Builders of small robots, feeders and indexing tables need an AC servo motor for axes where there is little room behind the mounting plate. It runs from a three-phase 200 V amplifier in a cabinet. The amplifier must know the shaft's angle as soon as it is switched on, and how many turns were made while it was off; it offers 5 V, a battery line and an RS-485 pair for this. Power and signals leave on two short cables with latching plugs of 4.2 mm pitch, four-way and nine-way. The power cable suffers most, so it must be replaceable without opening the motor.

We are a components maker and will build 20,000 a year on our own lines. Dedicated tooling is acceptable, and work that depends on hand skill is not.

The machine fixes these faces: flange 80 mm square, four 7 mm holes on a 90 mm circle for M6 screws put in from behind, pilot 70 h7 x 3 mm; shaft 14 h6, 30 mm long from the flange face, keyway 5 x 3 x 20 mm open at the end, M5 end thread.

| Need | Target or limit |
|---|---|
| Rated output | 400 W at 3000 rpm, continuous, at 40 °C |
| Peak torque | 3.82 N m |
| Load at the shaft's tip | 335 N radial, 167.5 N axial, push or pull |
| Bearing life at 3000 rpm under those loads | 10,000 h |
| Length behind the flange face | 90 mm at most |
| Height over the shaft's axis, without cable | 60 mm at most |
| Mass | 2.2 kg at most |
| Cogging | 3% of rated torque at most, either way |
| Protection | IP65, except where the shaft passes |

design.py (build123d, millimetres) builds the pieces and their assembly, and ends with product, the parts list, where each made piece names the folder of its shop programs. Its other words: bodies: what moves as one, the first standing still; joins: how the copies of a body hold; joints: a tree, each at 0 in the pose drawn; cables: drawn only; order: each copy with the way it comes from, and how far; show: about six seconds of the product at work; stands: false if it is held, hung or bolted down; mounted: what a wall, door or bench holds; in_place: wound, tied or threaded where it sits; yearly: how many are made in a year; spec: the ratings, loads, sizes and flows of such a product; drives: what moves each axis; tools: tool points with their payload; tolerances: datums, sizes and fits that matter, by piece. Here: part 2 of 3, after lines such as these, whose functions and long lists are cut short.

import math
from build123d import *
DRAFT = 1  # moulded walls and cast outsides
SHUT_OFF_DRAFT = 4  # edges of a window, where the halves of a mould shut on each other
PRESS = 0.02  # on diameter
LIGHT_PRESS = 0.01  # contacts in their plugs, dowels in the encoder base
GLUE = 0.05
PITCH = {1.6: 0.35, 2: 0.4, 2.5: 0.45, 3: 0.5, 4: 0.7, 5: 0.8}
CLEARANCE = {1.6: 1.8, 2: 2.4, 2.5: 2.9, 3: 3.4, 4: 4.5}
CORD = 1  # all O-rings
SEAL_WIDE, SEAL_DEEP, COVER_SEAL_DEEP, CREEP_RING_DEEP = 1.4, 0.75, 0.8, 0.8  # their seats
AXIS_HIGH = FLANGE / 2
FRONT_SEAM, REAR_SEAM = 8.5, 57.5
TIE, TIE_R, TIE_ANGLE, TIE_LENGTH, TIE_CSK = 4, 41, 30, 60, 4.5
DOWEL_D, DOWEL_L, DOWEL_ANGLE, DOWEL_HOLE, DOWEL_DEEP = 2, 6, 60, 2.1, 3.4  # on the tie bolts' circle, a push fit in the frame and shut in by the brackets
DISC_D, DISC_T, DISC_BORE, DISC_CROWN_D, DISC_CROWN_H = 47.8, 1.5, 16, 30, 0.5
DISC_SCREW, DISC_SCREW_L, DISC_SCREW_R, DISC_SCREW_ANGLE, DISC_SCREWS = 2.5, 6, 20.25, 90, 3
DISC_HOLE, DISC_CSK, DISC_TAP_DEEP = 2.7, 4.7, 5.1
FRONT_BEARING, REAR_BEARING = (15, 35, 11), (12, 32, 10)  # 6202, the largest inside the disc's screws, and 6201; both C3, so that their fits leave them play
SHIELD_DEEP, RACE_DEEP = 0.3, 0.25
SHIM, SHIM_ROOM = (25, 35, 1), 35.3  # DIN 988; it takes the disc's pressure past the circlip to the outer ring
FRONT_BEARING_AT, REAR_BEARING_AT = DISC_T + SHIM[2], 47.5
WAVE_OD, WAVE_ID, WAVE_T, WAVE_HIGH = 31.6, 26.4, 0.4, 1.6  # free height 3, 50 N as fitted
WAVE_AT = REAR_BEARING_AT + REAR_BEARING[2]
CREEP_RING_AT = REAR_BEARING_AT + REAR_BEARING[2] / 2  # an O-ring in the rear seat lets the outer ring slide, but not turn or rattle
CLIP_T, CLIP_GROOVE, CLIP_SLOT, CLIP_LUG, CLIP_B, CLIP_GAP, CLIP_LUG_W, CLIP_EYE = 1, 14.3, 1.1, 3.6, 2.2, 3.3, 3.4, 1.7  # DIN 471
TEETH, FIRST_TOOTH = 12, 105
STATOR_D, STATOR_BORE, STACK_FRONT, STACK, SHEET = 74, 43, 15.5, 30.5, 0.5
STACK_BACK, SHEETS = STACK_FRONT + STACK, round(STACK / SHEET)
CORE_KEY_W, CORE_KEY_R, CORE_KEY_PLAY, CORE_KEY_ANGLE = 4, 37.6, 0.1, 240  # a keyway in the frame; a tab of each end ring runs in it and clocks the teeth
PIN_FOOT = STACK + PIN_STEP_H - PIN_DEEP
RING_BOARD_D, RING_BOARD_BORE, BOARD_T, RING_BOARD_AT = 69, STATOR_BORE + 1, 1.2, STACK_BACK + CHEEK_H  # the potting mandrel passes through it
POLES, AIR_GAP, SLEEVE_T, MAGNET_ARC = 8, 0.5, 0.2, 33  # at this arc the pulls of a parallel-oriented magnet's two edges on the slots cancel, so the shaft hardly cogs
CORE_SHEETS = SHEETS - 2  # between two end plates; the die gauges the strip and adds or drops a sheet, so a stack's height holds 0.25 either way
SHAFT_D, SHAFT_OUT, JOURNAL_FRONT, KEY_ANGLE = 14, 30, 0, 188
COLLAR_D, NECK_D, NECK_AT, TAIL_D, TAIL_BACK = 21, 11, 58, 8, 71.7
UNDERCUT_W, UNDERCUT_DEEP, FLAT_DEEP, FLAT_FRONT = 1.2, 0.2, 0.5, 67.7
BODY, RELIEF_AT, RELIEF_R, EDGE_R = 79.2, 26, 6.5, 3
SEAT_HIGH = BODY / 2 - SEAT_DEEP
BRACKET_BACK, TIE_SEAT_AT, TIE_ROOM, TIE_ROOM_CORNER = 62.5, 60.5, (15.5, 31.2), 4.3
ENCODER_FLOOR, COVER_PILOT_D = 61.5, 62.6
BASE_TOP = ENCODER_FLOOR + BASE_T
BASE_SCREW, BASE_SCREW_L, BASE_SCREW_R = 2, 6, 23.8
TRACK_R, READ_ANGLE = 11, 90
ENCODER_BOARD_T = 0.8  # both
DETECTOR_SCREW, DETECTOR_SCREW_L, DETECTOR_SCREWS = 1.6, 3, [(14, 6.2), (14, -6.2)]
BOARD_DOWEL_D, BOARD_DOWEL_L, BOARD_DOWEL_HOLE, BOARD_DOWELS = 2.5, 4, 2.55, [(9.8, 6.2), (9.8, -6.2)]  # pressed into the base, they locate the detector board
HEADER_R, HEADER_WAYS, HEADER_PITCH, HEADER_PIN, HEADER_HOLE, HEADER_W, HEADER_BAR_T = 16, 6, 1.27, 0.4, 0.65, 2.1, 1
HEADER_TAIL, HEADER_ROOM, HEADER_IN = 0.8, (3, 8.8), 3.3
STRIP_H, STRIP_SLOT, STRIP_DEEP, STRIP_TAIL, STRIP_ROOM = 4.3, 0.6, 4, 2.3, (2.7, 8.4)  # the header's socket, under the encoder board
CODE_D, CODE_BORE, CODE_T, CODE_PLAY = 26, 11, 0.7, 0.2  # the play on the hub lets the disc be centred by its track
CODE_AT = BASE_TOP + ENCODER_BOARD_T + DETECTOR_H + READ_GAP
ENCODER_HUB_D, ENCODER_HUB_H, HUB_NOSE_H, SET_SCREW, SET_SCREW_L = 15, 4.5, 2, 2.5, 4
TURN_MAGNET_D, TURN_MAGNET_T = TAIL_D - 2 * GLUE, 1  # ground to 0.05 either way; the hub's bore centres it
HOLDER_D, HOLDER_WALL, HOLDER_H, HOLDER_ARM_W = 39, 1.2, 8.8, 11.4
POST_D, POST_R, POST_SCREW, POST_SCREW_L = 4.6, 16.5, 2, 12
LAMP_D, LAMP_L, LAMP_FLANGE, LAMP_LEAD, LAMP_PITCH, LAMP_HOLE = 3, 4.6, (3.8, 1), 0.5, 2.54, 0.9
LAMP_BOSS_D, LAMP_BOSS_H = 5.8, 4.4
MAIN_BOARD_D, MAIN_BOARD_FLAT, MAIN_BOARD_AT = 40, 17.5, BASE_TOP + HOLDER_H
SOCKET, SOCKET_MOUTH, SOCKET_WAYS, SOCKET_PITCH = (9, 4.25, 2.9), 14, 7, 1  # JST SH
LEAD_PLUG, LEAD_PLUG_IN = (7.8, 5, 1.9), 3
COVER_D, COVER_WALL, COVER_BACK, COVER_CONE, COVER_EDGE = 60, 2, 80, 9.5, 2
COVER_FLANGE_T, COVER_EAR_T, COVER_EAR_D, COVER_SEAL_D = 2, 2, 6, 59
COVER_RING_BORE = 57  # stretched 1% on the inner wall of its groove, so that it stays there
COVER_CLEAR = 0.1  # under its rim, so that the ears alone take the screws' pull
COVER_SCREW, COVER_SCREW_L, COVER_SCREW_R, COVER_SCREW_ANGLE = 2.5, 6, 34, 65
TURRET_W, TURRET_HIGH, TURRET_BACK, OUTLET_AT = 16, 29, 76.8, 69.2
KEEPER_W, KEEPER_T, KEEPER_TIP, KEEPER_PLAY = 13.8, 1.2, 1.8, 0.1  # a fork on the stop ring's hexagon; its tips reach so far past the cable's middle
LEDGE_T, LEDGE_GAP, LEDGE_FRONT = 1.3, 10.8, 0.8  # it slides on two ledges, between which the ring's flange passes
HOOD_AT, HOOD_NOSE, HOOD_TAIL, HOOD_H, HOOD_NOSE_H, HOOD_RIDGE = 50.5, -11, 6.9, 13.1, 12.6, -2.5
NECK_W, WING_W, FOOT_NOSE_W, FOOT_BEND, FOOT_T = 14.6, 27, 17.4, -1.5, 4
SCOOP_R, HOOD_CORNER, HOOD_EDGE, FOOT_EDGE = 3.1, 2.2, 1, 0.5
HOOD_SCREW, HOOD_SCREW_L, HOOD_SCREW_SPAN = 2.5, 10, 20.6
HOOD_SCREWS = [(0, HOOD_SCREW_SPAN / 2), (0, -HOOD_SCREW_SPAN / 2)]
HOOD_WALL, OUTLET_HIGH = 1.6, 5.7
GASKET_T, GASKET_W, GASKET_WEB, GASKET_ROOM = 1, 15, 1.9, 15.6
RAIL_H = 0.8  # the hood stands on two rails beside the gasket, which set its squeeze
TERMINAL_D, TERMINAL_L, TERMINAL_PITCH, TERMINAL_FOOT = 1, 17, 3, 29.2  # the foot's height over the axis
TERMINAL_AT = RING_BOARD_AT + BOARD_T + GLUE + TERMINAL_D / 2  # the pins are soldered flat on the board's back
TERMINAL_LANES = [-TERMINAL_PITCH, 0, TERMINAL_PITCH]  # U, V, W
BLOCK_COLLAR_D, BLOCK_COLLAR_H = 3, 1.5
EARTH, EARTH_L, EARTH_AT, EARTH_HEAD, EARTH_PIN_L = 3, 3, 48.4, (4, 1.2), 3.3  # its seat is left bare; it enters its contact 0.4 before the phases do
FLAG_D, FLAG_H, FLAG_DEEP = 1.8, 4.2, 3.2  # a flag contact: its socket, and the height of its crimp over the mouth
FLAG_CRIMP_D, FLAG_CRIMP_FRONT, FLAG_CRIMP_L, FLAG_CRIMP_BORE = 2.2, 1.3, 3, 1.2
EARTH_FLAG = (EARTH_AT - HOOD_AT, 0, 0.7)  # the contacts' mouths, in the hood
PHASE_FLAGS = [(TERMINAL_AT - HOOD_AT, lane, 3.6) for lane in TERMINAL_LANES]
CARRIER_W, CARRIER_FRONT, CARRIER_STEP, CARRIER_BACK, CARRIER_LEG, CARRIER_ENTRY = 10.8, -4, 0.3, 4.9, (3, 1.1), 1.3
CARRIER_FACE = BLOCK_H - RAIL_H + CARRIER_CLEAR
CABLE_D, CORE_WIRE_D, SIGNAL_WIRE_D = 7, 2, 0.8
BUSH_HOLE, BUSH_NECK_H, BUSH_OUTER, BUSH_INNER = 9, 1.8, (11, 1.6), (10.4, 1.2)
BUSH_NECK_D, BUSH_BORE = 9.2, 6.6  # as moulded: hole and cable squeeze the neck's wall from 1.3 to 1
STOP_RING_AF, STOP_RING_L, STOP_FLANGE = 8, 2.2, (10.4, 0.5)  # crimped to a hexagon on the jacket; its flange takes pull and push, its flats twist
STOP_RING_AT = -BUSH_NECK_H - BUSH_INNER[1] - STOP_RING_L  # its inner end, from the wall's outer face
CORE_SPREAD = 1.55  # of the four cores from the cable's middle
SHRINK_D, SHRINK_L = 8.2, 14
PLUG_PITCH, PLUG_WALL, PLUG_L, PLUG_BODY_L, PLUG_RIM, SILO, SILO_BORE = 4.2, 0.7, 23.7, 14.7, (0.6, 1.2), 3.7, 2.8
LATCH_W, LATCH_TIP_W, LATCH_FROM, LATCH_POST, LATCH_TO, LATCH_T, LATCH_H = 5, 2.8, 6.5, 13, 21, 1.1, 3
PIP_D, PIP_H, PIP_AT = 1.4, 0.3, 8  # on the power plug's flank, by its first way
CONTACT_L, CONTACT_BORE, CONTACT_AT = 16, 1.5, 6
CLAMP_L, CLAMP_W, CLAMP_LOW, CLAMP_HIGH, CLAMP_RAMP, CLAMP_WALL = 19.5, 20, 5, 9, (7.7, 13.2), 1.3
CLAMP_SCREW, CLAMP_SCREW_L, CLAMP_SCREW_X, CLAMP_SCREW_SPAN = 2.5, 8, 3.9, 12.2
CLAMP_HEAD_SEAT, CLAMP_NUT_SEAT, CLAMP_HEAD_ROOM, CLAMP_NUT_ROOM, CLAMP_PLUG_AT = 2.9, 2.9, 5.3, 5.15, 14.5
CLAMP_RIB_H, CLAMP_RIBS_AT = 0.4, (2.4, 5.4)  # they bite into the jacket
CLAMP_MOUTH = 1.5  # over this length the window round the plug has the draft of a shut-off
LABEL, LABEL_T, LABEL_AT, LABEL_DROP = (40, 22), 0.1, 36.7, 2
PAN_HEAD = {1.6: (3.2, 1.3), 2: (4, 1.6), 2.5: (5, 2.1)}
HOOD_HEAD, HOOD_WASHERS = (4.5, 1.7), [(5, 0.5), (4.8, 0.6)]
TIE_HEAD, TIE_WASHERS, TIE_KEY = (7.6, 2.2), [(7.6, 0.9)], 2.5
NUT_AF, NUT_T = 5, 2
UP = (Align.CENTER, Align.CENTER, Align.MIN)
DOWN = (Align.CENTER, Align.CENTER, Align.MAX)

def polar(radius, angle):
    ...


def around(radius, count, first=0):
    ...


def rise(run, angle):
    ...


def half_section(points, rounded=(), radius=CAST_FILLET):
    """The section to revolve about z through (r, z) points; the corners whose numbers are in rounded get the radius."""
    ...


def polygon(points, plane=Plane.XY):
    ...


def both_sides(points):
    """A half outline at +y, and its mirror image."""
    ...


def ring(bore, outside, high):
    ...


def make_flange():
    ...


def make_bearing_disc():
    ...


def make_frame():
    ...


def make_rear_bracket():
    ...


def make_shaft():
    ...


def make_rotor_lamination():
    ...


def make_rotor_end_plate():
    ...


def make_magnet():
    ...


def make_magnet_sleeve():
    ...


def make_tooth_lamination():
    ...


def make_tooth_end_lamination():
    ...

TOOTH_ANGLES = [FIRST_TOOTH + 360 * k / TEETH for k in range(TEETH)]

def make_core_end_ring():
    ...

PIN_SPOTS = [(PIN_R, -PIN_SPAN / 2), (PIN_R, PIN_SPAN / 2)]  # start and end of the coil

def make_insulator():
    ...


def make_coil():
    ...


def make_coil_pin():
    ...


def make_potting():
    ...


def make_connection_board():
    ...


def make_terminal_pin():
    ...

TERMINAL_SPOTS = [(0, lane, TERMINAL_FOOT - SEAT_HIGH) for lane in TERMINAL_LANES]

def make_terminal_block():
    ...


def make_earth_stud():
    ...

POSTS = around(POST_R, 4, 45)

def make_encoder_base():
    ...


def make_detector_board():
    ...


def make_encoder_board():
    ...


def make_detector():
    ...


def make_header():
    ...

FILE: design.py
def make_header_contacts():
    with BuildPart() as contacts:  # z = 0 lies on the board; their springs are drawn as tight square tubes
        with GridLocations(0, HEADER_PITCH, 1, HEADER_WAYS):
            Box(STRIP_SLOT, STRIP_SLOT, STRIP_H, align=UP)
            Box(HEADER_PIN, HEADER_PIN, STRIP_TAIL, align=DOWN)
            with Locations((0, 0, STRIP_H)):
                Box(HEADER_PIN - PRESS, HEADER_PIN - PRESS, STRIP_DEEP, align=DOWN, mode=Mode.SUBTRACT)
    return contacts.part


def pin_strip(high, slot):
    """The plastic of the header or of its socket."""
    with BuildPart() as strip:
        Box(HEADER_W, HEADER_WAYS * HEADER_PITCH, high, align=UP)
        with GridLocations(0, HEADER_PITCH, 1, HEADER_WAYS):
            Box(slot, slot, high, align=UP, mode=Mode.SUBTRACT)
    return strip.part


def hub_profile():
    """(r, z) outside, from the nose; z = 0 is the face that carries the code disc."""
    nose, body = (CODE_BORE - CODE_PLAY) / 2, ENCODER_HUB_D / 2
    return [(nose - 0.3, -HUB_NOSE_H), (nose, 0.3 - HUB_NOSE_H), (nose, 0), (body, 0), (body, ENCODER_HUB_H - 0.3), (body - 0.3, ENCODER_HUB_H)]


def make_encoder_hub():
    with BuildPart() as hub:
        revolve(half_section([(TAIL_D / 2, 0.3 - HUB_NOSE_H), (TAIL_D / 2 + 0.3, -HUB_NOSE_H), *hub_profile(), (TAIL_D / 2, ENCODER_HUB_H)]))
        with Locations(Location((0, 0, ENCODER_HUB_H / 2), (0, 90, 0))):
            Cylinder(SET_SCREW / 2, ENCODER_HUB_D, align=UP, mode=Mode.SUBTRACT)
    return hub.part


def make_code_disc():
    return ring(CODE_BORE, CODE_D, CODE_T)


def make_turn_magnet():
    with BuildPart() as magnet:
        Cylinder(TURN_MAGNET_D / 2, TURN_MAGNET_T, align=UP)
    return magnet.part


def make_lamp_holder():
    lean = rise(HOLDER_H, DRAFT)
    outside, inside = HOLDER_D / 2, HOLDER_D / 2 - HOLDER_WALL
    with BuildPart() as holder:  # z = 0 lies on the encoder board, +z points to the base
        revolve(half_section([(inside - lean, 0), (outside + lean, 0), (outside, HOLDER_H), (inside + lean, HOLDER_H)]))  # the dust ring
        with Locations((TRACK_R, 0, 0)):
            Box(inside + HOLDER_WALL / 4 - TRACK_R, HOLDER_ARM_W, HOLDER_WALL, align=(Align.MIN, Align.CENTER, Align.MIN))
        Cylinder(outside + lean, HOLDER_H, align=UP, mode=Mode.INTERSECT)
        with Locations(*POSTS):
            Cone(POST_D / 2 + lean, POST_D / 2, HOLDER_H, align=UP)
            Cone(CLEARANCE[POST_SCREW] / 2 + lean / 2, CLEARANCE[POST_SCREW] / 2 - lean / 2, HOLDER_H, align=UP, mode=Mode.SUBTRACT)
        with Locations((TRACK_R, 0, 0)):
            Cone(LAMP_BOSS_D / 2 + rise(LAMP_BOSS_H, DRAFT), LAMP_BOSS_D / 2, LAMP_BOSS_H, align=UP)
            Cone(LAMP_D / 2 + 0.1, LAMP_D / 2 + 0.05, LAMP_BOSS_H, align=UP, mode=Mode.SUBTRACT)
            Cylinder(LAMP_FLANGE[0] / 2 + 0.1, LAMP_FLANGE[1], align=UP, mode=Mode.SUBTRACT)
        with BuildSketch():
            with Locations((HEADER_R, 0)):
                RectangleRounded(*STRIP_ROOM, 0.5)
        extrude(amount=HOLDER_WALL, mode=Mode.SUBTRACT)
    return holder.part


def make_lamp():
    with BuildPart() as lamp:
        Cylinder(LAMP_D / 2, LAMP_L, align=UP)
        fillet(lamp.edges().sort_by(Axis.Z)[-1], LAMP_D / 2 - 0.1)
        Cylinder(LAMP_FLANGE[0] / 2, LAMP_FLANGE[1], align=UP)
        with GridLocations(0, LAMP_PITCH, 1, 2):
            Box(LAMP_LEAD, LAMP_LEAD, ENCODER_BOARD_T + HEADER_TAIL, align=DOWN)
    return lamp.part


def make_encoder_socket():
    wide, deep, high = SOCKET
    with BuildPart() as socket:  # the mouth is at x = 0 and faces -x
        Box(deep, wide, high, align=(Align.MIN, Align.CENTER, Align.MIN))
        with Locations((0, 0, high / 2)):
            Box(LEAD_PLUG_IN, LEAD_PLUG[0] - PRESS, LEAD_PLUG[2] - PRESS, align=(Align.MIN, Align.CENTER, Align.CENTER), mode=Mode.SUBTRACT)
    return socket.part


def make_lead_plug():
    wide, long, high = LEAD_PLUG
    with BuildPart() as plug:  # its nose is at x = 0
        Box(long, wide, high, align=(Align.MAX, Align.CENTER, Align.CENTER))
        with Locations((-LEAD_PLUG_IN, 0, 0)):
            Box(long - LEAD_PLUG_IN, SOCKET[0], SOCKET[2] - 0.2, align=(Align.MAX, Align.CENTER, Align.CENTER))
    return plug.part


def cover_dome(wall):
    """The cover's round body with its cable turret, from the encoder floor; with a wall, the room inside it."""
    high, radius = COVER_BACK - ENCODER_FLOOR - wall, COVER_D / 2 - wall
    knee = high - COVER_CONE + wall * (2 - math.sqrt(2))
    turret, top = TURRET_BACK - ENCODER_FLOOR - wall, TURRET_HIGH - (BUSH_NECK_H if wall else 0)
    with BuildPart() as dome:
        revolve(half_section([(0, 0), (radius, 0), (radius - rise(knee, DRAFT), knee), (radius - high + knee, high), (0, high)], rounded=(2, 3), radius=COVER_EDGE))
        extrude(polygon([(top + rise(OUTLET_AT - ENCODER_FLOOR, DRAFT), 0), (top - rise(COVER_BACK - OUTLET_AT, DRAFT), high), (COVER_D, high), (COVER_D, 0)], Plane.YZ),
                COVER_D, both=True, mode=Mode.SUBTRACT)  # the flat for the bush
        with BuildPart() as outlet:
            with BuildSketch():
                Rectangle(TURRET_W - 2 * wall, top + rise(OUTLET_AT - ENCODER_FLOOR, DRAFT), align=(Align.CENTER, Align.MIN))
            extrude(amount=turret, taper=DRAFT)
            fillet(outlet.edges().group_by(Axis.Z)[-1].sort_by(Axis.Y)[1:], 0.5 if wall else COVER_EDGE)
    return dome.part


KEEPER_HIGH = TURRET_HIGH + STOP_RING_AT + STOP_RING_L - STOP_FLANGE[1] - KEEPER_T  # its underside, over the axis


def cover_room():
    """The inside of the cover, less the keeper's two ledges, which thin toward the rim."""
    root, tips = TURRET_BACK - ENCODER_FLOOR - COVER_WALL / 2, OUTLET_AT + KEEPER_TIP - ENCODER_FLOOR
    grown = rise(root - tips, DRAFT / 2)
    inner, guide, top = LEDGE_GAP / 2 - grown, KEEPER_W / 2 + KEEPER_PLAY - grown, KEEPER_HIGH + grown
    outer, under = guide + LEDGE_T + 2 * grown, top - LEDGE_T - 2 * grown
    with BuildPart() as room:
        add(cover_dome(COVER_WALL))
        for way in (1, -1):
            corners = [(inner, top), (inner, under), (outer, under), (outer, TURRET_HIGH), (guide, TURRET_HIGH), (guide, top)]
            extrude(polygon([(way * x, y) for x, y in corners], Plane.XY.offset(root)), root - LEDGE_FRONT, dir=(0, 0, -1), taper=DRAFT / 2, mode=Mode.SUBTRACT)
    return room.part


def keeper_outline():
    back, slot = OUTLET_AT - ENCODER_FLOOR - 2 * KEEPER_PLAY, STOP_RING_AF + KEEPER_PLAY
    with BuildSketch() as outline:  # the cable stands at the origin; the rear bracket shuts the fork in from -x
        with Locations((KEEPER_TIP, 0)):
            Rectangle(back + KEEPER_TIP, KEEPER_W, align=(Align.MAX, Align.CENTER))
        RegularPolygon(slot / 2, 6, major_radius=False, mode=Mode.SUBTRACT)
        fillet(outline.vertices(), KEEPER_T / 2)
    return outline.sketch


def make_cable_keeper():
    with BuildPart() as keeper:
        extrude(keeper_outline(), KEEPER_T)
    return keeper.part


def make_encoder_cover():
    ears = BRACKET_BACK - ENCODER_FLOOR
    with BuildPart() as cover:  # z = 0 is the encoder floor
        add(cover_dome(0))
        Cylinder(COVER_PILOT_D / 2 - 0.1, COVER_FLANGE_T, align=UP)
        with BuildSketch(Plane.XY.offset(ears)):
            with PolarLocations(0, 2, COVER_SCREW_ANGLE, 180):
                SlotCenterToCenter(2 * COVER_SCREW_R, COVER_EAR_D)
        extrude(amount=COVER_EAR_T)
        add(cover_room(), mode=Mode.SUBTRACT)
        Cylinder(COVER_PILOT_D / 2, COVER_CLEAR, align=UP, mode=Mode.SUBTRACT)
        add(ring(COVER_SEAL_D - SEAL_WIDE, COVER_SEAL_D + SEAL_WIDE, COVER_SEAL_DEEP), mode=Mode.SUBTRACT)
        with PolarLocations(COVER_SCREW_R, 4, COVER_SCREW_ANGLE):
            Hole(CLEARANCE[COVER_SCREW] / 2)
        with Locations(Location((0, TURRET_HIGH - COVER_WALL - 1, OUTLET_AT - ENCODER_FLOOR), (-90, 0, 0))):
            Cylinder(BUSH_HOLE / 2, COVER_WALL + 2, align=UP, mode=Mode.SUBTRACT)
    return cover.part


# ---------------------------------------------------------------- hood, cables and plugs
def hood_foot():
    with BuildSketch() as foot:
        add(polygon(both_sides([(HOOD_NOSE, FOOT_NOSE_W / 2), (FOOT_BEND, WING_W / 2), (HOOD_TAIL, WING_W / 2)])))
        fillet(foot.vertices().group_by(Axis.X)[0], 1)
        fillet([v for v in foot.vertices() if abs(v.X - FOOT_BEND) < 1e-6], 2 * SCOOP_R)
        fillet(foot.vertices().group_by(Axis.X)[-1], HOOD_CORNER)
    return foot.sketch


def hood_roof(drop):
    """All that lies above the roof, which falls toward the nose, or above a ceiling so far under it."""
    with BuildSketch(Plane.XZ) as roof:
        add(polygon([(HOOD_NOSE, HOOD_NOSE_H - drop), (HOOD_RIDGE, HOOD_H - drop), (HOOD_TAIL, HOOD_H - drop), (HOOD_TAIL, 2 * HOOD_H), (HOOD_NOSE, 2 * HOOD_H)]))
        fillet(roof.vertices().sort_by(Axis.X)[2], HOOD_H)
    return roof.sketch


def hood_room():
    with BuildPart() as room:
        with BuildSketch():
            with Locations((HOOD_NOSE + BUSH_NECK_H, 0)):
                RectangleRounded(HOOD_TAIL - HOOD_WALL - HOOD_NOSE - BUSH_NECK_H, NECK_W - 2 * HOOD_WALL, 0.5, align=(Align.MIN, Align.CENTER))
        extrude(amount=HOOD_H, taper=DRAFT)
        extrude(hood_roof(HOOD_WALL), WING_W, both=True, mode=Mode.SUBTRACT)
        fillet([e for e in room.edges() if e.bounding_box().min.Z > OUTLET_HIGH and math.dist((e.center().X, e.center().Y), (HOOD_RIDGE, 0)) > 2], 0.25)
    return room.part


def make_hood():
    back = rise(FOOT_T, DRAFT) + 0.05  # the body stands just inside the foot's edge
    with BuildPart() as hood:
        with BuildSketch(Plane.XY.offset(FOOT_T - FOOT_EDGE)) as body:  # a neck for the cable, and two wings behind the screws
            add(polygon(both_sides([(HOOD_NOSE + back, NECK_W / 2), (SCOOP_R, NECK_W / 2), (SCOOP_R, WING_W / 2 - back), (HOOD_TAIL - back, WING_W / 2 - back)])))
            fillet(body.vertices().group_by(Axis.X)[-1], HOOD_CORNER)
            fillet([v for v in body.vertices() if v.X < 0 or (abs(v.X - SCOOP_R) < 1e-6 and abs(v.Y) > NECK_W / 2 + 1)], 1.2)
            fillet([v for v in body.vertices() if math.dist((v.X, abs(v.Y)), (SCOOP_R, NECK_W / 2)) < 1e-6], SCOOP_R)
        extrude(amount=HOOD_H, taper=DRAFT)
        extrude(hood_roof(0), WING_W, both=True, mode=Mode.SUBTRACT)
        fillet([e for e in hood.edges() if e.bounding_box().min.Z > HOOD_NOSE_H - 0.1 and math.dist((e.center().X, e.center().Y), (HOOD_RIDGE, 0)) > 2], HOOD_EDGE)
        with BuildPart() as foot:
            extrude(hood_foot(), FOOT_T, taper=DRAFT)
            fillet([e for e in foot.edges().group_by(Axis.Z)[-1]], FOOT_EDGE)
        with BuildSketch():
            add(hood_foot())
            Rectangle(WING_W, GASKET_ROOM, mode=Mode.SUBTRACT)
        extrude(amount=-RAIL_H)
        add(hood_room(), mode=Mode.SUBTRACT)
        with Locations(Location((HOOD_NOSE, 0, OUTLET_HIGH), (0, 90, 0))):
            Cylinder(BUSH_HOLE / 2, BUSH_NECK_H + 1, align=UP, mode=Mode.SUBTRACT)
        with Locations((0, 0, -RAIL_H)), Locations(*HOOD_SCREWS):
            Cylinder(CLEARANCE[HOOD_SCREW] / 2 + rise(FOOT_T, DRAFT), RAIL_H + FOOT_T, align=UP, mode=Mode.SUBTRACT)
    return hood.part


def make_flag_contact():
    with BuildPart() as contact:  # z = 0 is the mouth; the socket is shut at its far end, and its spring is drawn as a tight bore
        Cylinder(FLAG_D / 2, FLAG_H, align=UP)
        with Locations(Location((-FLAG_CRIMP_FRONT, 0, FLAG_H), (0, 90, 0))):
            Cylinder(FLAG_CRIMP_D / 2, FLAG_CRIMP_L, align=UP)
            Cylinder(FLAG_CRIMP_BORE / 2, FLAG_CRIMP_L, align=UP, mode=Mode.SUBTRACT)
        Cylinder((TERMINAL_D - PRESS) / 2, FLAG_DEEP, align=UP, mode=Mode.SUBTRACT)
    return contact.part


FLAGS = [*PHASE_FLAGS, EARTH_FLAG]
# Each core from the jacket's end to its crimp, in the hood
HOOD_CORES = [((HOOD_NOSE - STOP_RING_AT, across, OUTLET_HIGH + up), (x - FLAG_CRIMP_FRONT, y, z + FLAG_H))
              for (across, up), (x, y, z) in zip([polar(CORE_SPREAD, angle) for angle in (180, 90, 0, 270)], FLAGS)]


def carrier_body():
    """A step for the earth contact, a higher one for the phases, and two legs that stop on the hood's ceiling."""
    earth_top, phase_top = (flag[2] + FLAG_H - FLAG_CRIMP_D / 2 for flag in (EARTH_FLAG, PHASE_FLAGS[0]))
    with BuildPart() as body:
        for front, top in ((CARRIER_FRONT, earth_top), (CARRIER_STEP, phase_top)):
            with BuildSketch(Plane.XY.offset(CARRIER_FACE)):
                with Locations((CARRIER_BACK, 0)):
                    RectangleRounded(CARRIER_BACK - front, CARRIER_W, 0.5, align=(Align.MAX, Align.CENTER))
            extrude(amount=top - CARRIER_FACE, taper=DRAFT / 2)
        with BuildSketch(Plane.XY.offset(phase_top)):
            with Locations((PHASE_FLAGS[0][0], 0)), GridLocations(0, CARRIER_W - CARRIER_LEG[1] - 0.2, 1, 2):
                Rectangle(*CARRIER_LEG)
        extrude(amount=HOOD_H - HOOD_WALL - phase_top, taper=DRAFT / 2)
    return body.part


def make_contact_carrier():
    row, _, mouth = PHASE_FLAGS[0]
    with BuildPart() as carrier:  # in the hood's coordinates
        add(carrier_body())
        with Locations(*FLAGS):
            Cylinder(FLAG_D / 2 + GLUE, FLAG_H, align=UP, mode=Mode.SUBTRACT)
        with Locations(*[(row, lane, CARRIER_FACE) for lane in TERMINAL_LANES]):  # lead-ins for the pins
            Cone(CARRIER_ENTRY / 2 + 0.1, CARRIER_ENTRY / 2, mouth - CARRIER_FACE, align=UP, mode=Mode.SUBTRACT)
        with Locations((row, 0, CARRIER_FACE)):
            Cone(BLOCK_COLLAR_D / 2 + 0.05, BLOCK_COLLAR_D / 2 - 0.15, BLOCK_COLLAR_H, align=UP, mode=Mode.SUBTRACT)
    return carrier.part


def make_hood_potting():
    flange_back = BUSH_NECK_H + BUSH_INNER[1] + STOP_FLANGE[1]
    with BuildPart() as resin:  # poured into the upturned hood up to the carrier's face: it locks stop ring, cores and contacts against pull, push and twist
        add(hood_room())
        Box(WING_W, WING_W, CARRIER_FACE, align=UP, mode=Mode.SUBTRACT)
        nose = Plane((HOOD_NOSE, 0, OUTLET_HIGH), (0, 0, 1), (1, 0, 0))
        with BuildSketch(nose):
            Circle((STOP_FLANGE[0] + GLUE) / 2)
        extrude(amount=flange_back, mode=Mode.SUBTRACT)
        with BuildSketch(nose):
            RegularPolygon(STOP_RING_AF / 2, 6, major_radius=False)
        extrude(amount=-STOP_RING_AT, mode=Mode.SUBTRACT)
        add(carrier_body(), mode=Mode.SUBTRACT)
        for start, crimp in HOOD_CORES:
            with Locations(crimp):
                Box(FLAG_CRIMP_L, FLAG_CRIMP_D, FLAG_CRIMP_D, align=(Align.MIN, Align.CENTER, Align.CENTER), mode=Mode.SUBTRACT)
            with BuildLine() as core:
                Spline(start, crimp, tangents=[(1, 0, 0), (1, 0, 0)])
            with BuildSketch(Plane(start, z_dir=(1, 0, 0))):
                Circle(CORE_WIRE_D / 2)
            sweep(path=core.line, mode=Mode.SUBTRACT)
    return resin.part


def gasket_outline():
    long = HOOD_TAIL - HOOD_NOSE
    with BuildSketch() as outline:
        with Locations((HOOD_NOSE + long / 2, 0)):
            RectangleRounded(long, GASKET_W, 1)
            RectangleRounded(long - 2 * GASKET_WEB, GASKET_W - 2 * GASKET_WEB, 1, mode=Mode.SUBTRACT)
    return outline.sketch


def make_hood_gasket():
    with BuildPart() as gasket:
        extrude(gasket_outline(), GASKET_T)
    return gasket.part


def make_cable_bush():
    bore, neck = BUSH_BORE / 2, BUSH_NECK_D / 2
    (outer, out), (inner, back) = BUSH_OUTER, BUSH_INNER
    with BuildPart() as bush:  # as moulded; z = 0 is the wall's outer face, +z is outside
        revolve(half_section([(bore, out), (outer / 2, out), (outer / 2, 0), (neck, 0), (neck, -BUSH_NECK_H), (inner / 2, -BUSH_NECK_H),
                              (inner / 2, -BUSH_NECK_H - back), (bore, -BUSH_NECK_H - back)], rounded=(1, 6), radius=0.8))
    return bush.part


def make_stop_ring():
    flange, thick = STOP_FLANGE
    with BuildPart() as ferrule:  # as crimped
        with BuildSketch():
            RegularPolygon(STOP_RING_AF / 2, 6, major_radius=False)
        extrude(amount=STOP_RING_L)
        with Locations((0, 0, STOP_RING_L)):
            Cylinder(flange / 2, thick, align=DOWN)
        Hole(CABLE_D / 2)
    return ferrule.part


def make_shrink_sleeve():
    return ring(CABLE_D, SHRINK_D, SHRINK_L)


def plug_size(ways):
    return ways * PLUG_PITCH + 2 * PLUG_WALL


def plug(ways):
    """A square latching plug of ways x ways cavities. It points along +x from its wire end; the latch is on top."""
    size = plug_size(ways)
    top = size / 2 + LATCH_H
    with BuildPart() as housing:
        with BuildSketch(Plane.YZ):
            RectangleRounded(size, size, PLUG_WALL)
        extrude(amount=PLUG_BODY_L)
        with BuildSketch(Plane.YZ):
            RectangleRounded(size + 2 * PLUG_RIM[0], size + 2 * PLUG_RIM[0], PLUG_WALL)
        extrude(amount=PLUG_RIM[1])
        with BuildSketch(Plane.YZ) as silos:
            with GridLocations(PLUG_PITCH, PLUG_PITCH, ways, ways):
                Rectangle(SILO, SILO)
            chamfer([v for face in silos.faces()[::2] for v in face.vertices().group_by(Axis.Y)[0]], 0.8)  # they key the plug
        extrude(amount=PLUG_L)
        with BuildSketch(Plane.XZ):
            add(polygon([(LATCH_FROM, top + 0.6), (LATCH_FROM, top - LATCH_T), (LATCH_POST - 1, top - LATCH_T), (LATCH_POST - 1, size / 2), (LATCH_POST + 0.5, size / 2),
                         (LATCH_POST + 0.5, top - LATCH_T), (LATCH_TO - 2, top - LATCH_T), (LATCH_TO - 2, top - 2 * LATCH_T), (LATCH_TO - 1, top - 2 * LATCH_T),
                         (LATCH_TO, top - LATCH_T / 2), (LATCH_TO - 1, top), (LATCH_FROM + 2, top), (LATCH_FROM + 1.5, top + 0.6)]))
        extrude(amount=LATCH_W / 2, both=True)
        for way in (1, -1):
            extrude(polygon([(PLUG_BODY_L, way * LATCH_W / 2), (LATCH_TO, way * LATCH_TIP_W / 2), (LATCH_TO, way * LATCH_W / 2)], Plane.XY.offset(size / 2)), LATCH_H, mode=Mode.SUBTRACT)
        with BuildSketch(Plane.YZ):
            with GridLocations(PLUG_PITCH, PLUG_PITCH, ways, ways):
                Circle(SILO_BORE / 2)
        extrude(amount=PLUG_L, mode=Mode.SUBTRACT)
    return housing.part


def make_power_plug():
    with BuildPart() as housing:
        add(plug(2))
        with Locations(Location((PIP_AT, -plug_size(2) / 2, 0), (90, 0, 0))):
            Cone(PIP_D / 2, PIP_D / 2 - PIP_H, PIP_H, align=UP)
    return housing.part


def make_encoder_plug():
    return plug(3)


def make_contact():
    return ring(CONTACT_BORE, SILO_BORE + LIGHT_PRESS, CONTACT_L)  # without its crimp wings and lances


CLAMP_HEAD_AT, CLAMP_NUT_AT = (CLAMP_SCREW_X, CLAMP_SCREW_SPAN / 2), (CLAMP_SCREW_X, -CLAMP_SCREW_SPAN / 2)


def clamp_room():
    """What a half shuts round: the cable, its cores, and the plug with its rim. It runs on past both ends of the half."""
    body, rim, groove = plug_size(3) / 2 + 0.05, plug_size(3) / 2 + PLUG_RIM[0] + 0.1, PLUG_RIM[1] + 0.2
    with BuildPart() as room:
        with BuildSketch():
            with Locations((CLAMP_RAMP[0] + 0.7, 0)):
                Rectangle(CLAMP_L - CLAMP_RAMP[0] - 0.7 - CLAMP_MOUTH / 2, 2 * (body + rise(body, DRAFT)), align=(Align.MIN, Align.CENTER))
        extrude(amount=body, taper=DRAFT)
        with BuildSketch():
            with Locations((CLAMP_L, 0)):
                Rectangle(2 * CLAMP_MOUTH, 2 * (body + rise(body, SHUT_OFF_DRAFT)))
        extrude(amount=body, taper=SHUT_OFF_DRAFT)
        extrude(polygon([(CLAMP_RAMP[0] + 0.7, CLAMP_LOW - CLAMP_WALL), (CLAMP_RAMP[1] + 0.7, CLAMP_HIGH - CLAMP_WALL), (CLAMP_RAMP[0] + 0.7, CLAMP_HIGH)], Plane.XZ),
                CLAMP_W, both=True, mode=Mode.SUBTRACT)
        with BuildSketch():
            with Locations((CLAMP_PLUG_AT + PLUG_RIM[1] / 2, 0)):
                Rectangle(groove + 2 * rise(rim, DRAFT), 2 * (rim + rise(rim, DRAFT)))
        extrude(amount=rim, taper=DRAFT)
        with BuildSketch(Plane.YZ):
            Circle(CABLE_D / 2)
            Rectangle(CABLE_D, CABLE_D, align=(Align.CENTER, Align.MIN), mode=Mode.INTERSECT)
        extrude(amount=CLAMP_RAMP[0] + 1, both=True)
        with Locations(*[Location((x, 0, 0), (0, 90, 0)) for x in CLAMP_RIBS_AT]):
            Torus(CABLE_D / 2, CLAMP_RIB_H, mode=Mode.SUBTRACT)
    return room.part


def make_plug_clamp_half():
    with BuildPart() as half:  # z = 0 is the joint of the two like halves
        with BuildSketch():
            RectangleRounded(CLAMP_L, CLAMP_W, 0.8, align=(Align.MIN, Align.CENTER))
        extrude(amount=CLAMP_HIGH, taper=DRAFT)
        extrude(polygon([(0, CLAMP_LOW), (CLAMP_RAMP[0], CLAMP_LOW), (CLAMP_RAMP[1], CLAMP_HIGH), (0, CLAMP_HIGH)], Plane.XZ), CLAMP_W, both=True, mode=Mode.SUBTRACT)
        add(clamp_room(), mode=Mode.SUBTRACT)
        with Locations((CLAMP_L, 0, CLAMP_HIGH)):  # a step under the latch's thumb pad
            Box(2 * CLAMP_WALL, 2 * LATCH_W, CLAMP_WALL, mode=Mode.SUBTRACT)
        with Locations(CLAMP_HEAD_AT, CLAMP_NUT_AT):
            Hole(CLEARANCE[CLAMP_SCREW] / 2)
        with Locations((*CLAMP_HEAD_AT, CLAMP_HEAD_SEAT)):
            Cylinder(CLAMP_HEAD_ROOM / 2, CLAMP_LOW, align=UP, mode=Mode.SUBTRACT)
        with BuildSketch(Plane.XY.offset(CLAMP_NUT_SEAT)):
            with Locations(CLAMP_NUT_AT):
                RegularPolygon(CLAMP_NUT_ROOM / 2, 6, major_radius=False)
        extrude(amount=CLAMP_LOW, mode=Mode.SUBTRACT)
    return half.part


def make_label():
    with BuildPart() as label:
        Box(*LABEL, LABEL_T, align=UP)
    return label.part

# ---------------------------------------------------------------- standard parts
def screw(d, length, head=None, washers=(), key=None):
    """A pan or button head screw, on its captive washers if it has any; a cross recess, or a socket for that key."""
    across, high = head or PAN_HEAD[d]
    seat = sum(t for _, t in washers)
    with BuildPart() as part:
        with Locations((0, 0, seat)):
            Cylinder(across / 2, high, align=UP)
        fillet(part.edges().sort_by(Axis.Z)[-1], high * (0.85 if key else 0.55))
        with Locations((0, 0, seat)):
            Cylinder(d / 2, length, align=DOWN)
        chamfer(part.edges().sort_by(Axis.Z)[0], d / 9)
        for k, (outside, t) in enumerate(washers):
            with Locations((0, 0, sum(t for _, t in washers[:k]))):
                Cylinder(outside / 2, t, align=UP)
        with BuildSketch(Plane.XY.offset(seat + high)):
            if key:
                RegularPolygon(key / 2, 6, major_radius=False)
            else:
                Rectangle(d, d / 4)
                Rectangle(d / 4, d)
        extrude(amount=-0.6 * high, mode=Mode.SUBTRACT)
    return part.part


def make_disc_screw():
    d = DISC_SCREW
    with BuildPart() as part:
        revolve(half_section([(0, 0), (DISC_CSK / 2, 0), (d / 2, (d - DISC_CSK) / 2), (d / 2, 0.3 - DISC_SCREW_L), (d / 2 - 0.3, -DISC_SCREW_L), (0, -DISC_SCREW_L)]))
        with PolarLocations(0, 2, 0, 180):
            Box(d, d / 4, 0.8, align=DOWN, mode=Mode.SUBTRACT)
    return part.part


def make_set_screw():
    with BuildPart() as part:
        Cylinder(SET_SCREW / 2, SET_SCREW_L, align=DOWN)
        chamfer(part.edges().sort_by(Axis.Z)[0], 0.3)
        with BuildSketch():
            RegularPolygon(SET_SCREW / 4, 6, major_radius=False)
        extrude(amount=-SET_SCREW / 2, mode=Mode.SUBTRACT)
    return part.part


def make_clamp_nut():
    with BuildPart() as nut:
        with BuildSketch():
            RegularPolygon(NUT_AF / 2, 6, major_radius=False)
            Circle(CLAMP_SCREW / 2, mode=Mode.SUBTRACT)
        extrude(amount=NUT_T)
    return nut.part


def make_dowel(d=DOWEL_D, length=DOWEL_L):
    with BuildPart() as dowel:
        Cylinder(d / 2, length, align=UP)
        chamfer(dowel.edges().filter_by(GeomType.CIRCLE), 0.2)
    return dowel.part


def race(bore, outside, wide, play):
    """The ball path of a bearing, as far as it dips into the inner ring."""
    path, land = (bore + outside) / 4, bore / 2 + 0.16 * (outside - bore)
    with BuildPart() as part:
        with Locations((0, 0, wide / 2)):
            Torus(path, path - land + RACE_DEEP - play)
    return part.part


def inner_ring(bore, outside, wide):
    with BuildPart() as part:
        add(ring(bore, bore + 0.32 * (outside - bore), wide))
        add(race(bore, outside, wide, 0), mode=Mode.SUBTRACT)
    return part.part


def outer_ring(bore, outside, wide):
    rings = 0.32 * (outside - bore)
    with BuildPart() as part:  # with its balls and both shields as one body
        add(ring(outside - rings, outside, wide))
        with Locations((0, 0, SHIELD_DEEP)):
            add(ring(bore + rings + 0.1, outside - rings, wide - 2 * SHIELD_DEEP))
        add(race(bore, outside, wide, 0.01))
    return part.part


def make_wave_washer():
    wave = (WAVE_HIGH - WAVE_T) / 2
    rims = [Edge.make_spline([(*polar(d / 2, a), wave + wave * math.cos(math.radians(3 * a))) for a in range(0, 360, 10)], periodic=True) for d in (WAVE_ID, WAVE_OD)]
    with BuildPart() as washer:
        extrude(Face.make_surface_from_curves(*rims), amount=WAVE_T, dir=(0, 0, 1))
    return washer.part


def make_circlip():
    inner, across = CLIP_GROOVE / 2, (CLIP_GAP + CLIP_LUG_W) / 2
    down = math.sqrt((inner + CLIP_LUG - CLIP_EYE) ** 2 - across**2)
    with BuildPart() as clip:
        with BuildSketch():
            with Locations((0, 0.2 * CLIP_B)):
                Circle(inner + 0.8 * CLIP_B)
            with Locations((-across, -0.6 * inner), (across, -0.6 * inner)):
                Rectangle(CLIP_LUG_W, inner + CLIP_LUG, align=(Align.CENTER, Align.MAX))
            Circle(inner + CLIP_LUG, mode=Mode.INTERSECT)
            Circle(inner, mode=Mode.SUBTRACT)
            Rectangle(CLIP_GAP, inner + 2 * CLIP_LUG, align=(Align.CENTER, Align.MAX), mode=Mode.SUBTRACT)
            with Locations((-across, -down), (across, -down)):
                Circle(CLIP_EYE / 2, mode=Mode.SUBTRACT)
        extrude(amount=CLIP_T)
    return clip.part


def o_ring(bore):
    with BuildPart() as seal:
        Torus((bore + CORD) / 2, CORD / 2)
    return seal.part


# ---------------------------------------------------------------- places
MOTOR = Location(Plane((0, 0, AXIS_HIGH), (0, 1, 0), (1, 0, 0)))
FORWARD = Rot(180, 0, 0)  # turns a piece's +z toward the shaft end


def at(z, angle=0, spot=(0, 0)):
    """So far behind the flange face, turned about the shaft, and then moved to the spot."""
    return MOTOR * Location((0, 0, z), angle) * Pos(*spot)


def lying(position, heading, pitch, roll):
    return Pos(*position) * Rot(Z=heading) * Rot(Y=pitch) * Rot(X=roll)


HOOD = Pos(HOOD_AT, 0, AXIS_HIGH + SEAT_HIGH + RAIL_H)
HOOD_OUTLET = HOOD * Pos(HOOD_NOSE, 0, OUTLET_HIGH) * Rot(Y=-90)
COVER_OUTLET = Pos(OUTLET_AT, 0, AXIS_HIGH + TURRET_HIGH)
HUB = at(CODE_AT + CODE_T, KEY_ANGLE)
HEADER = at(BASE_TOP + ENCODER_BOARD_T, READ_ANGLE, (HEADER_R, 0))
HEADER_SOCKET = at(MAIN_BOARD_AT, READ_ANGLE, (HEADER_R, 0)) * FORWARD
SOCKET_PLACE = at(MAIN_BOARD_AT + ENCODER_BOARD_T, READ_ANGLE, (-SOCKET_MOUTH, 0))
BLOCK = Pos(TERMINAL_AT, 0, AXIS_HIGH + SEAT_HIGH)
END_RINGS = [at(STACK_FRONT - SHEET, CORE_KEY_ANGLE - 180 / TEETH), at(STACK_BACK + SHEET, CORE_KEY_ANGLE + 180 / TEETH) * FORWARD]
CLAMP = lying((-11, -50.5, 11.3), -33, -7, 34)
CLAMP_HALVES = [CLAMP, CLAMP * Rot(X=180)]
ENCODER_PLUG = CLAMP * Pos(CLAMP_PLUG_AT, 0, 0)
POWER_PLUG = lying((21, -80, 12), -22, -17, -92)
SHRINK = lying((-11.5, -66, 6), -33, -2, 0)
POWER_WAYS = [(y * PLUG_PITCH / 2, z * PLUG_PITCH / 2) for y, z in ((-1, 1), (1, 1), (-1, -1), (1, -1))]  # U, V, W, earth
ENCODER_WAYS = [(y * PLUG_PITCH, z * PLUG_PITCH) for z in (1, 0, -1) for y in (-1, 0, 1)][:SOCKET_WAYS]

if __name__ == "__main__":
    tooth_lamination, tooth_end_lamination, rotor_lamination = make_tooth_lamination(), make_tooth_end_lamination(), make_rotor_lamination()
    end_plate, end_ring = make_rotor_end_plate(), make_core_end_ring()
    insulator, coil, coil_pin, magnet, contact = make_insulator(), make_coil(), make_coil_pin(), make_magnet(), make_contact()
    bush, stop_ring, clamp_half, clamp_nut, dowel = make_cable_bush(), make_stop_ring(), make_plug_clamp_half(), make_clamp_nut(), make_dowel()
    terminal_pin, flag_contact, board_dowel = make_terminal_pin(), make_flag_contact(), make_dowel(BOARD_DOWEL_D, BOARD_DOWEL_L)
    tie_bolt, hood_screw = screw(TIE, TIE_LENGTH, TIE_HEAD, TIE_WASHERS, TIE_KEY), screw(HOOD_SCREW, HOOD_SCREW_L, HOOD_HEAD, HOOD_WASHERS)
    base_screw, detector_screw, post_screw = screw(BASE_SCREW, BASE_SCREW_L), screw(DETECTOR_SCREW, DETECTOR_SCREW_L), screw(POST_SCREW, POST_SCREW_L)
    disc_screw, cover_screw, clamp_screw, frame_seal = make_disc_screw(), screw(COVER_SCREW, COVER_SCREW_L), screw(CLAMP_SCREW, CLAMP_SCREW_L), o_ring(STATOR_D)
    assembly = Compound(children=[
        at(0) * make_flange(),  # Flange-1
        at(FRONT_SEAM) * make_frame(),  # Frame-1
        at(0) * make_rear_bracket(),  # Rear bracket-1
        *[at(TIE_SEAT_AT, 0, spot) * tie_bolt for spot in around(TIE_R, 4, TIE_ANGLE)],  # Tie bolt
        *[at(z - DOWEL_L / 2, DOWEL_ANGLE, (TIE_R, 0)) * dowel for z in (FRONT_SEAM, REAR_SEAM)],  # Dowel
        *[at(z) * frame_seal for z in (FRONT_SEAM + SEAL_WIDE / 2, REAR_SEAM - SEAL_WIDE / 2)],  # Frame O-ring
        at(DISC_T, DISC_SCREW_ANGLE) * FORWARD * make_bearing_disc(),  # Bearing disc-1
        *[at(0, 0, spot) * FORWARD * disc_screw for spot in around(DISC_SCREW_R, DISC_SCREWS, DISC_SCREW_ANGLE)],  # Disc screw
        at(DISC_T) * ring(*SHIM),  # Shim-1
        at(FRONT_BEARING_AT) * outer_ring(*FRONT_BEARING),  # Front bearing outer ring-1
        at(FRONT_BEARING_AT) * inner_ring(*FRONT_BEARING),  # Front bearing inner ring-1
        at(REAR_BEARING_AT) * outer_ring(*REAR_BEARING),  # Rear bearing outer ring-1
        at(REAR_BEARING_AT) * inner_ring(*REAR_BEARING),  # Rear bearing inner ring-1
        at(WAVE_AT) * make_wave_washer(),  # Wave washer-1
        at(CREEP_RING_AT) * o_ring(REAR_BEARING[1]),  # Bearing O-ring-1
        at(0, KEY_ANGLE) * make_shaft(),  # Shaft-1
        at(FRONT_BEARING_AT - CLIP_T) * make_circlip(),  # Circlip-1
        *[at(STACK_FRONT + (k + 1) * SHEET, KEY_ANGLE) * rotor_lamination for k in range(CORE_SHEETS)],  # Rotor lamination
        *[at(z, KEY_ANGLE) * end_plate for z in (STACK_FRONT, STACK_BACK - SHEET)],  # Rotor end plate
        *[at(STACK_FRONT + SHEET + GLUE, KEY_ANGLE + 360 * k / POLES) * magnet for k in range(POLES)],  # Magnet
        at(STACK_FRONT) * make_magnet_sleeve(),  # Magnet sleeve-1
        *[at(STACK_FRONT + k * SHEET, angle) * tooth_lamination for angle in TOOTH_ANGLES for k in range(SHEETS - 1)],  # Tooth lamination
        *[at(STACK_BACK - SHEET, angle) * tooth_end_lamination for angle in TOOTH_ANGLES],  # Tooth end lamination
        *[place * end_ring for place in END_RINGS],  # Core end ring
        *[at(STACK_FRONT, angle) * insulator for angle in TOOTH_ANGLES],  # Insulator
        *[at(STACK_FRONT, angle) * coil for angle in TOOTH_ANGLES],  # Coil
        *[at(STACK_FRONT + PIN_FOOT, angle, spot) * coil_pin for angle in TOOTH_ANGLES for spot in PIN_SPOTS],  # Coil pin
        at(RING_BOARD_AT) * make_connection_board(),  # Connection board-1
        at(0) * make_potting(),  # Potting-1
        BLOCK * make_terminal_block(),  # Terminal block-1
        *[BLOCK * Pos(*spot) * terminal_pin for spot in TERMINAL_SPOTS],  # Terminal pin
        Pos(EARTH_AT, 0, AXIS_HIGH + SEAT_HIGH) * make_earth_stud(),  # Earth stud-1
        at(ENCODER_FLOOR, READ_ANGLE) * make_encoder_base(),  # Encoder base-1
        *[at(BASE_TOP, 0, spot) * base_screw for spot in around(BASE_SCREW_R, 2)],  # Base screw
        *[at(ENCODER_FLOOR, READ_ANGLE, spot) * board_dowel for spot in BOARD_DOWELS],  # Board dowel
        at(BASE_TOP, READ_ANGLE) * make_detector_board(),  # Detector board-1
        at(BASE_TOP + ENCODER_BOARD_T, READ_ANGLE, (TRACK_R, 0)) * make_detector(),  # Detector-1
        HEADER * make_header(),  # Header-1
        HEADER * pin_strip(HEADER_BAR_T, HEADER_PIN),  # Header bar-1
        *[at(BASE_TOP + ENCODER_BOARD_T, READ_ANGLE, spot) * detector_screw for spot in DETECTOR_SCREWS],  # Detector screw
        HUB * make_encoder_hub(),  # Encoder hub-1
        at(CODE_AT) * make_code_disc(),  # Code disc-1
        HUB * Pos(TAIL_D / 2 - FLAT_DEEP + SET_SCREW_L, 0, ENCODER_HUB_H / 2) * Rot(Y=90) * make_set_screw(),  # Set screw-1
        at(TAIL_BACK) * make_turn_magnet(),  # Turn magnet-1
        at(MAIN_BOARD_AT, READ_ANGLE) * FORWARD * make_lamp_holder(),  # Lamp holder-1
        at(MAIN_BOARD_AT, READ_ANGLE, (TRACK_R, 0)) * FORWARD * make_lamp(),  # Lamp-1
        HEADER_SOCKET * pin_strip(STRIP_H, STRIP_SLOT),  # Header socket-1
        HEADER_SOCKET * make_header_contacts(),  # Header contacts-1
        at(MAIN_BOARD_AT, READ_ANGLE) * make_encoder_board(),  # Encoder board-1
        *[at(MAIN_BOARD_AT + ENCODER_BOARD_T, 0, spot) * post_screw for spot in POSTS],  # Board screw
        SOCKET_PLACE * make_encoder_socket(),  # Encoder socket-1
        SOCKET_PLACE * Pos(LEAD_PLUG_IN, 0, SOCKET[2] / 2) * make_lead_plug(),  # Lead plug-1
        at(ENCODER_FLOOR) * make_encoder_cover(),  # Encoder cover-1
        at(ENCODER_FLOOR + COVER_SEAL_DEEP / 2) * o_ring(COVER_RING_BORE),  # Cover O-ring-1
        *[at(BRACKET_BACK + COVER_EAR_T, 0, spot) * cover_screw for spot in around(COVER_SCREW_R, 4, COVER_SCREW_ANGLE)],  # Cover screw
        Pos(OUTLET_AT, 0, AXIS_HIGH + KEEPER_HIGH) * make_cable_keeper(),  # Cable keeper-1
        HOOD * Pos(Z=-RAIL_H) * make_hood_gasket(),  # Hood gasket-1
        HOOD * make_hood(),  # Hood-1
        HOOD * make_contact_carrier(),  # Contact carrier-1
        *[HOOD * Pos(*spot) * flag_contact for spot in FLAGS],  # Flag contact
        HOOD * make_hood_potting(),  # Hood potting-1
        *[HOOD * Pos(*spot, FOOT_T) * hood_screw for spot in HOOD_SCREWS],  # Hood screw
        *[outlet * bush for outlet in (HOOD_OUTLET, COVER_OUTLET)],  # Cable bush
        *[outlet * Pos(Z=STOP_RING_AT) * stop_ring for outlet in (HOOD_OUTLET, COVER_OUTLET)],  # Cable stop ring
        SHRINK * Rot(Y=90) * make_shrink_sleeve(),  # Cable sleeve-1
        POWER_PLUG * make_power_plug(),  # Power plug-1
        ENCODER_PLUG * make_encoder_plug(),  # Encoder plug-1
        *[place * Pos(CONTACT_AT, *way) * Rot(Y=90) * contact for place, ways in ((POWER_PLUG, POWER_WAYS), (ENCODER_PLUG, ENCODER_WAYS)) for way in ways],  # Contact
        *[place * clamp_half for place in CLAMP_HALVES],  # Plug clamp half
        *[place * Pos(*CLAMP_HEAD_AT, CLAMP_HEAD_SEAT) * clamp_screw for place in CLAMP_HALVES],  # Clamp screw
        *[place * Pos(*CLAMP_NUT_AT, CLAMP_NUT_SEAT) * clamp_nut for place in CLAMP_HALVES],  # Clamp nut
        Pos(LABEL_AT, -BODY / 2, AXIS_HIGH - LABEL_DROP) * Rot(X=90) * make_label(),  # Label-1
    ])


# ---------------------------------------------------------------- product
def copies(name, count, first=1):
    return [f"{name}-{k}" for k in range(first, first + count)]


def made(folder, material, finish, **more):
    return {"folder": folder, "material": material, "finish": finish, **more}


def bought(name, material, finish, grams, **more):
    return {"bought": name, "material": material, "finish": finish, "grams": grams, **more}


def pan_screw(d, length, finish="zinc steel"):
    return {"bought": f"ISO7045 M{d}x{length}", "finish": finish}


def ball_bearing(number):
    return {"bought": f"BEARING {number}", "material": "steel, shields 2Z, clearance C3"}


def male_thread(d, start, end):
    return [{"male": True, "d": d, "pitch": PITCH[d], "from": [0, 0, start], "to": [0, 0, end]}]


def point(place, *spot):
    return [round(v, 2) for v in (place * Pos(*spot)).position]


def way(place, *direction):
    return [round(v, 3) for v in (place * Pos(*direction)).position - place.position]


def cable(d, finish, points, start, end):
    """A cable through the points, which leaves the first along start and reaches the last along end."""
    legs = [(Vector(b) - Vector(a)).normalized() for a, b in zip(points, points[1:])]
    ways = [start, *([round(v, 3) for v in (a + b).normalized()] for a, b in zip(legs, legs[1:])), end]
    return {"d": d, "finish": finish, "through": [["stator", list(p), list(w)] for p, w in zip(points, ways)]}


FRONT, REAR, ABOVE, BELOW = [-1, 0, 0], [1, 0, 0], [0, 0, 1], [0, 0, -1]


def put(names, source=None, travel=0):
    names = [names] if isinstance(names, str) else names
    return {"put": names, "from": source, "travel": travel} if source else {"put": names}


TOOTH_STACKS = [[*copies("Tooth lamination", SHEETS - 1, k * (SHEETS - 1) + 1), f"Tooth end lamination-{k + 1}"] for k in range(TEETH)]
ROTOR_STACK = ["Rotor end plate-1", *copies("Rotor lamination", CORE_SHEETS), "Rotor end plate-2"]
COIL_PINS = [copies("Coil pin", 2, 2 * k + 1) for k in range(TEETH)]
POWER_CONTACTS, ENCODER_CONTACTS = copies("Contact", len(POWER_WAYS)), copies("Contact", len(ENCODER_WAYS), len(POWER_WAYS) + 1)
CORE_COLOURS = ["red plastic", "white plastic", "black plastic", "#5fb336 plastic"]

SIGNAL_COLOURS = [f"{colour} plastic" for colour in ("red", "black", "blue", "white", "orange", "yellow", "grey")]  # ways 1 to 7: 5 V, 0 V, data A, B, battery +, -, shield
SIGNAL_LANES = [(k - (SOCKET_WAYS - 1) / 2) * SOCKET_PITCH for k in range(SOCKET_WAYS)]  # from the socket's way 7 to its way 1
TERMINAL_PINS, FLAG_CONTACTS = copies("Terminal pin", len(TERMINAL_LANES)), copies("Flag contact", len(FLAGS))

# The encoder's wires lie side by side in half a turn round the dust ring, 85 long, so that the cover comes 50 off with the plug in
LEAD_RUN = [(20.9, 86, 0), (23, 55, 0), (24.4, 20, 0), (24.4, -15, 0), (23.6, -48, -2.2)]  # radius, angle, and how far behind the outlet
LEAD_PITCH, LEAD_BEND = 0.9, 2.6
LEAD_FOLD = [(22.6, 71.7), (19.5, 75.2)]  # over the board's flat: radius, and distance behind the flange face


def encoder_lead(lane):
    """One wire, from the jacket's end to its way of the plug; the foremost wire takes the farthest way."""
    shift, outer = -lane * LEAD_PITCH, lane - SIGNAL_LANES[0]
    run = [point(at(OUTLET_AT + shift + back, angle), radius) for radius, angle, back in LEAD_RUN]
    fold_r, fold_at = LEAD_FOLD[0]
    bend = point(at(fold_at - LEAD_BEND - outer * LEAD_PITCH), LEAD_BEND - SIGNAL_LANES[0], -fold_r)
    fold = [point(at(z), -lane, -radius) for radius, z in LEAD_FOLD]
    return [point(COVER_OUTLET, shift, 0, STOP_RING_AT), *run, bend, *fold, point(SOCKET_PLACE, LEAD_PLUG_IN - LEAD_PLUG[1], lane, SOCKET[2] / 2)]


POWER_LOOP = [(26, 0, 90), (12, 0, 98), (-8, 0, 105), (-23, 0, 106), (-38, 0, 103), (-52, 0, 99), (-67, 0, 89), (-79, 1, 74), (-84, 2, 59), (-84, 2, 42),
              (-78, -4, 21), (-64, -17, 7), (-48, -34, 4), (-31, -50, 4)]
ENCODER_LOOP = [(66, 4, 84), (60, 8, 99), (45, 8, 113), (24, 8, 123), (4, 9, 128), (-16, 9, 127), (-32, 9, 121), (-47, 9, 111), (-60, 10, 98), (-68, 10, 85),
                (-73, 9, 67), (-72, 3, 49), (-63, -8, 30), (-46, -22, 16), (-28, -37, 11.5)]

RATED_TORQUE, PEAK_TORQUE = 1.27, 3.82  # N m
RADIAL_LOAD, AXIAL_LOAD, SHAFT_END = 335, 167.5, [-SHAFT_OUT, 0, AXIS_HIGH]  # N

product = {
    "name": "AC servo motor, 400 W, 80 mm flange",
    "yearly": 20000,
    "pieces": {
        "Flange": made("flange", "aluminium A380", "bright aluminium"),
        "Frame": made("frame", "aluminium 6063-T6", "#1c1c1b paint"),
        "Rear bracket": made("rear_bracket", "aluminium A380", "#1c1c1b paint"),
        "Bearing disc": made("bearing_disc", "steel DC01", "#dadcb4 yellow zinc steel"),
        "Shaft": made("shaft", "steel C45", "ground steel"),
        "Rotor lamination": made("rotor_lamination", "electrical steel M400-50A", "grey steel"),
        "Rotor end plate": made("rotor_end_plate", "stainless steel 304", "stainless steel"),
        "Tooth lamination": made("tooth_lamination", "electrical steel M400-50A", "grey steel"),
        "Tooth end lamination": made("tooth_end_lamination", "electrical steel M400-50A", "grey steel"),
        "Core end ring": made("core_end_ring", "electrical steel M400-50A", "grey steel"),
        "Insulator": made("insulator", "PBT-GF30 V0", "#e6dcbe plastic"),
        "Connection board": made("connection_board", "FR4", "green"),
        "Encoder base": made("encoder_base", "aluminium A380", "aluminium"),
        "Detector board": made("detector_board", "FR4", "green"),
        "Encoder board": made("encoder_board", "FR4", "green"),
        "Encoder hub": made("encoder_hub", "brass C360", "brass"),
        "Lamp holder": made("lamp_holder", "PBT-GF30", "black plastic"),
        "Encoder cover": made("encoder_cover", "PBT-GF30 V0", "black plastic"),
        "Hood": made("hood", "PBT-GF30 V0", "black plastic"),
        "Terminal block": made("terminal_block", "PBT-GF30 V0", "black plastic"),
        "Contact carrier": made("contact_carrier", "PBT-GF30 V0", "black plastic"),
        "Cable keeper": made("cable_keeper", "steel DC01", "zinc steel"),
        "Hood gasket": made("hood_gasket", "rubber NBR", "black rubber"),
        "Cable bush": made("cable_bush", "rubber NBR", "black rubber"),
        "Plug clamp half": made("plug_clamp_half", "PA6-GF30", "#55555a plastic"),
        "Coil": bought("enamelled copper wire 0.56 mm, grade 2, class F, 5 m for 56 turns, 0.35 ohm", "copper", "copper", 11.3),
        "Coil pin": bought("headed terminal pin 1 x 6.2, tinned brass", "brass", "tinned", 0.04),
        "Magnet": bought("neodymium arc magnet N42SH, parallel-oriented, R20.75 x R17.65 x 33 deg x 29", "neodymium", "nickel", 7.45),
        "Magnet sleeve": bought("non-magnetic precision tube 42 x 0.2 x 30.5", "stainless steel 316", "stainless steel", 6.4),
        "Potting": bought("heat-conducting epoxy potting resin, alumina filled, class F, 2.3 g/cm3", "epoxy", "#3b3630 plastic", 61.9),
        "Hood potting": bought("two-part epoxy potting resin for cable ends, flame-retardant, 1.5 g/cm3", "epoxy", "#3b3630 plastic", 1.25),
        "Front bearing outer ring": ball_bearing(6202),
        "Front bearing inner ring": ball_bearing(6202),
        "Rear bearing outer ring": ball_bearing(6201),
        "Rear bearing inner ring": ball_bearing(6201),
        "Shim": bought("shim ring 25 x 35 x 1, steel, DIN 988", "steel strip, cold rolled", "steel", 3.7),
        "Circlip": bought("shaft circlip DIN 471 15 x 1, groove 14.3 x 1.1", "spring steel", "blackened spring steel", 0.72),
        "Wave washer": bought("wave spring washer for bearing 6201, 31.6 x 26.4 x 0.4, 50 N", "spring steel", "bright steel", 0.74, flexible=True),
        "Frame O-ring": {"bought": f"ORING {STATOR_D}x{CORD}", "material": "rubber NBR"},
        "Cover O-ring": {"bought": f"ORING {COVER_RING_BORE}x{CORD}", "material": "rubber NBR"},
        "Bearing O-ring": {"bought": f"ORING {REAR_BEARING[1]}x{CORD}", "material": "rubber NBR"},
        "Dowel": {"bought": f"ISO2338 {DOWEL_D}x{DOWEL_L}"},
        "Board dowel": {"bought": f"ISO2338 {BOARD_DOWEL_D}x{BOARD_DOWEL_L}"},
        # Screws without a spring or serrated washer, the set screw too, are set with thread-locking compound
        "Tie bolt": bought("button head screw M4 x 60, 10.9, with captive spring washer", "steel", "blackened steel", 6.4, threads=male_thread(TIE, -35, TIE_WASHERS[0][1] - TIE_LENGTH)),
        "Disc screw": bought("countersunk screw ISO 7046 M2.5 x 6, cross recess", "steel", "#dadcb4 yellow zinc steel", 0.3, threads=male_thread(DISC_SCREW, -1.2, -DISC_SCREW_L)),
        "Hood screw": bought("pan head screw M2.5 x 10 with captive spring and plain washers", "steel", "zinc steel", 0.7,
                             threads=male_thread(HOOD_SCREW, 0, sum(t for _, t in HOOD_WASHERS) - HOOD_SCREW_L)),
        "Earth stud": bought("screw-in earth terminal M3 x 3, serrated hexagon 4, contact pin 1 mm", "brass", "tinned", 0.34, threads=male_thread(EARTH, 0, -EARTH_L)),
        "Base screw": pan_screw(BASE_SCREW, BASE_SCREW_L),
        "Detector screw": pan_screw(DETECTOR_SCREW, DETECTOR_SCREW_L),
        "Board screw": pan_screw(POST_SCREW, POST_SCREW_L),
        "Cover screw": pan_screw(COVER_SCREW, COVER_SCREW_L, "blackened steel"),
        "Clamp screw": pan_screw(CLAMP_SCREW, CLAMP_SCREW_L, "blackened steel"),
        "Clamp nut": {"bought": f"ISO4032 M{CLAMP_SCREW}", "finish": "blackened steel"},
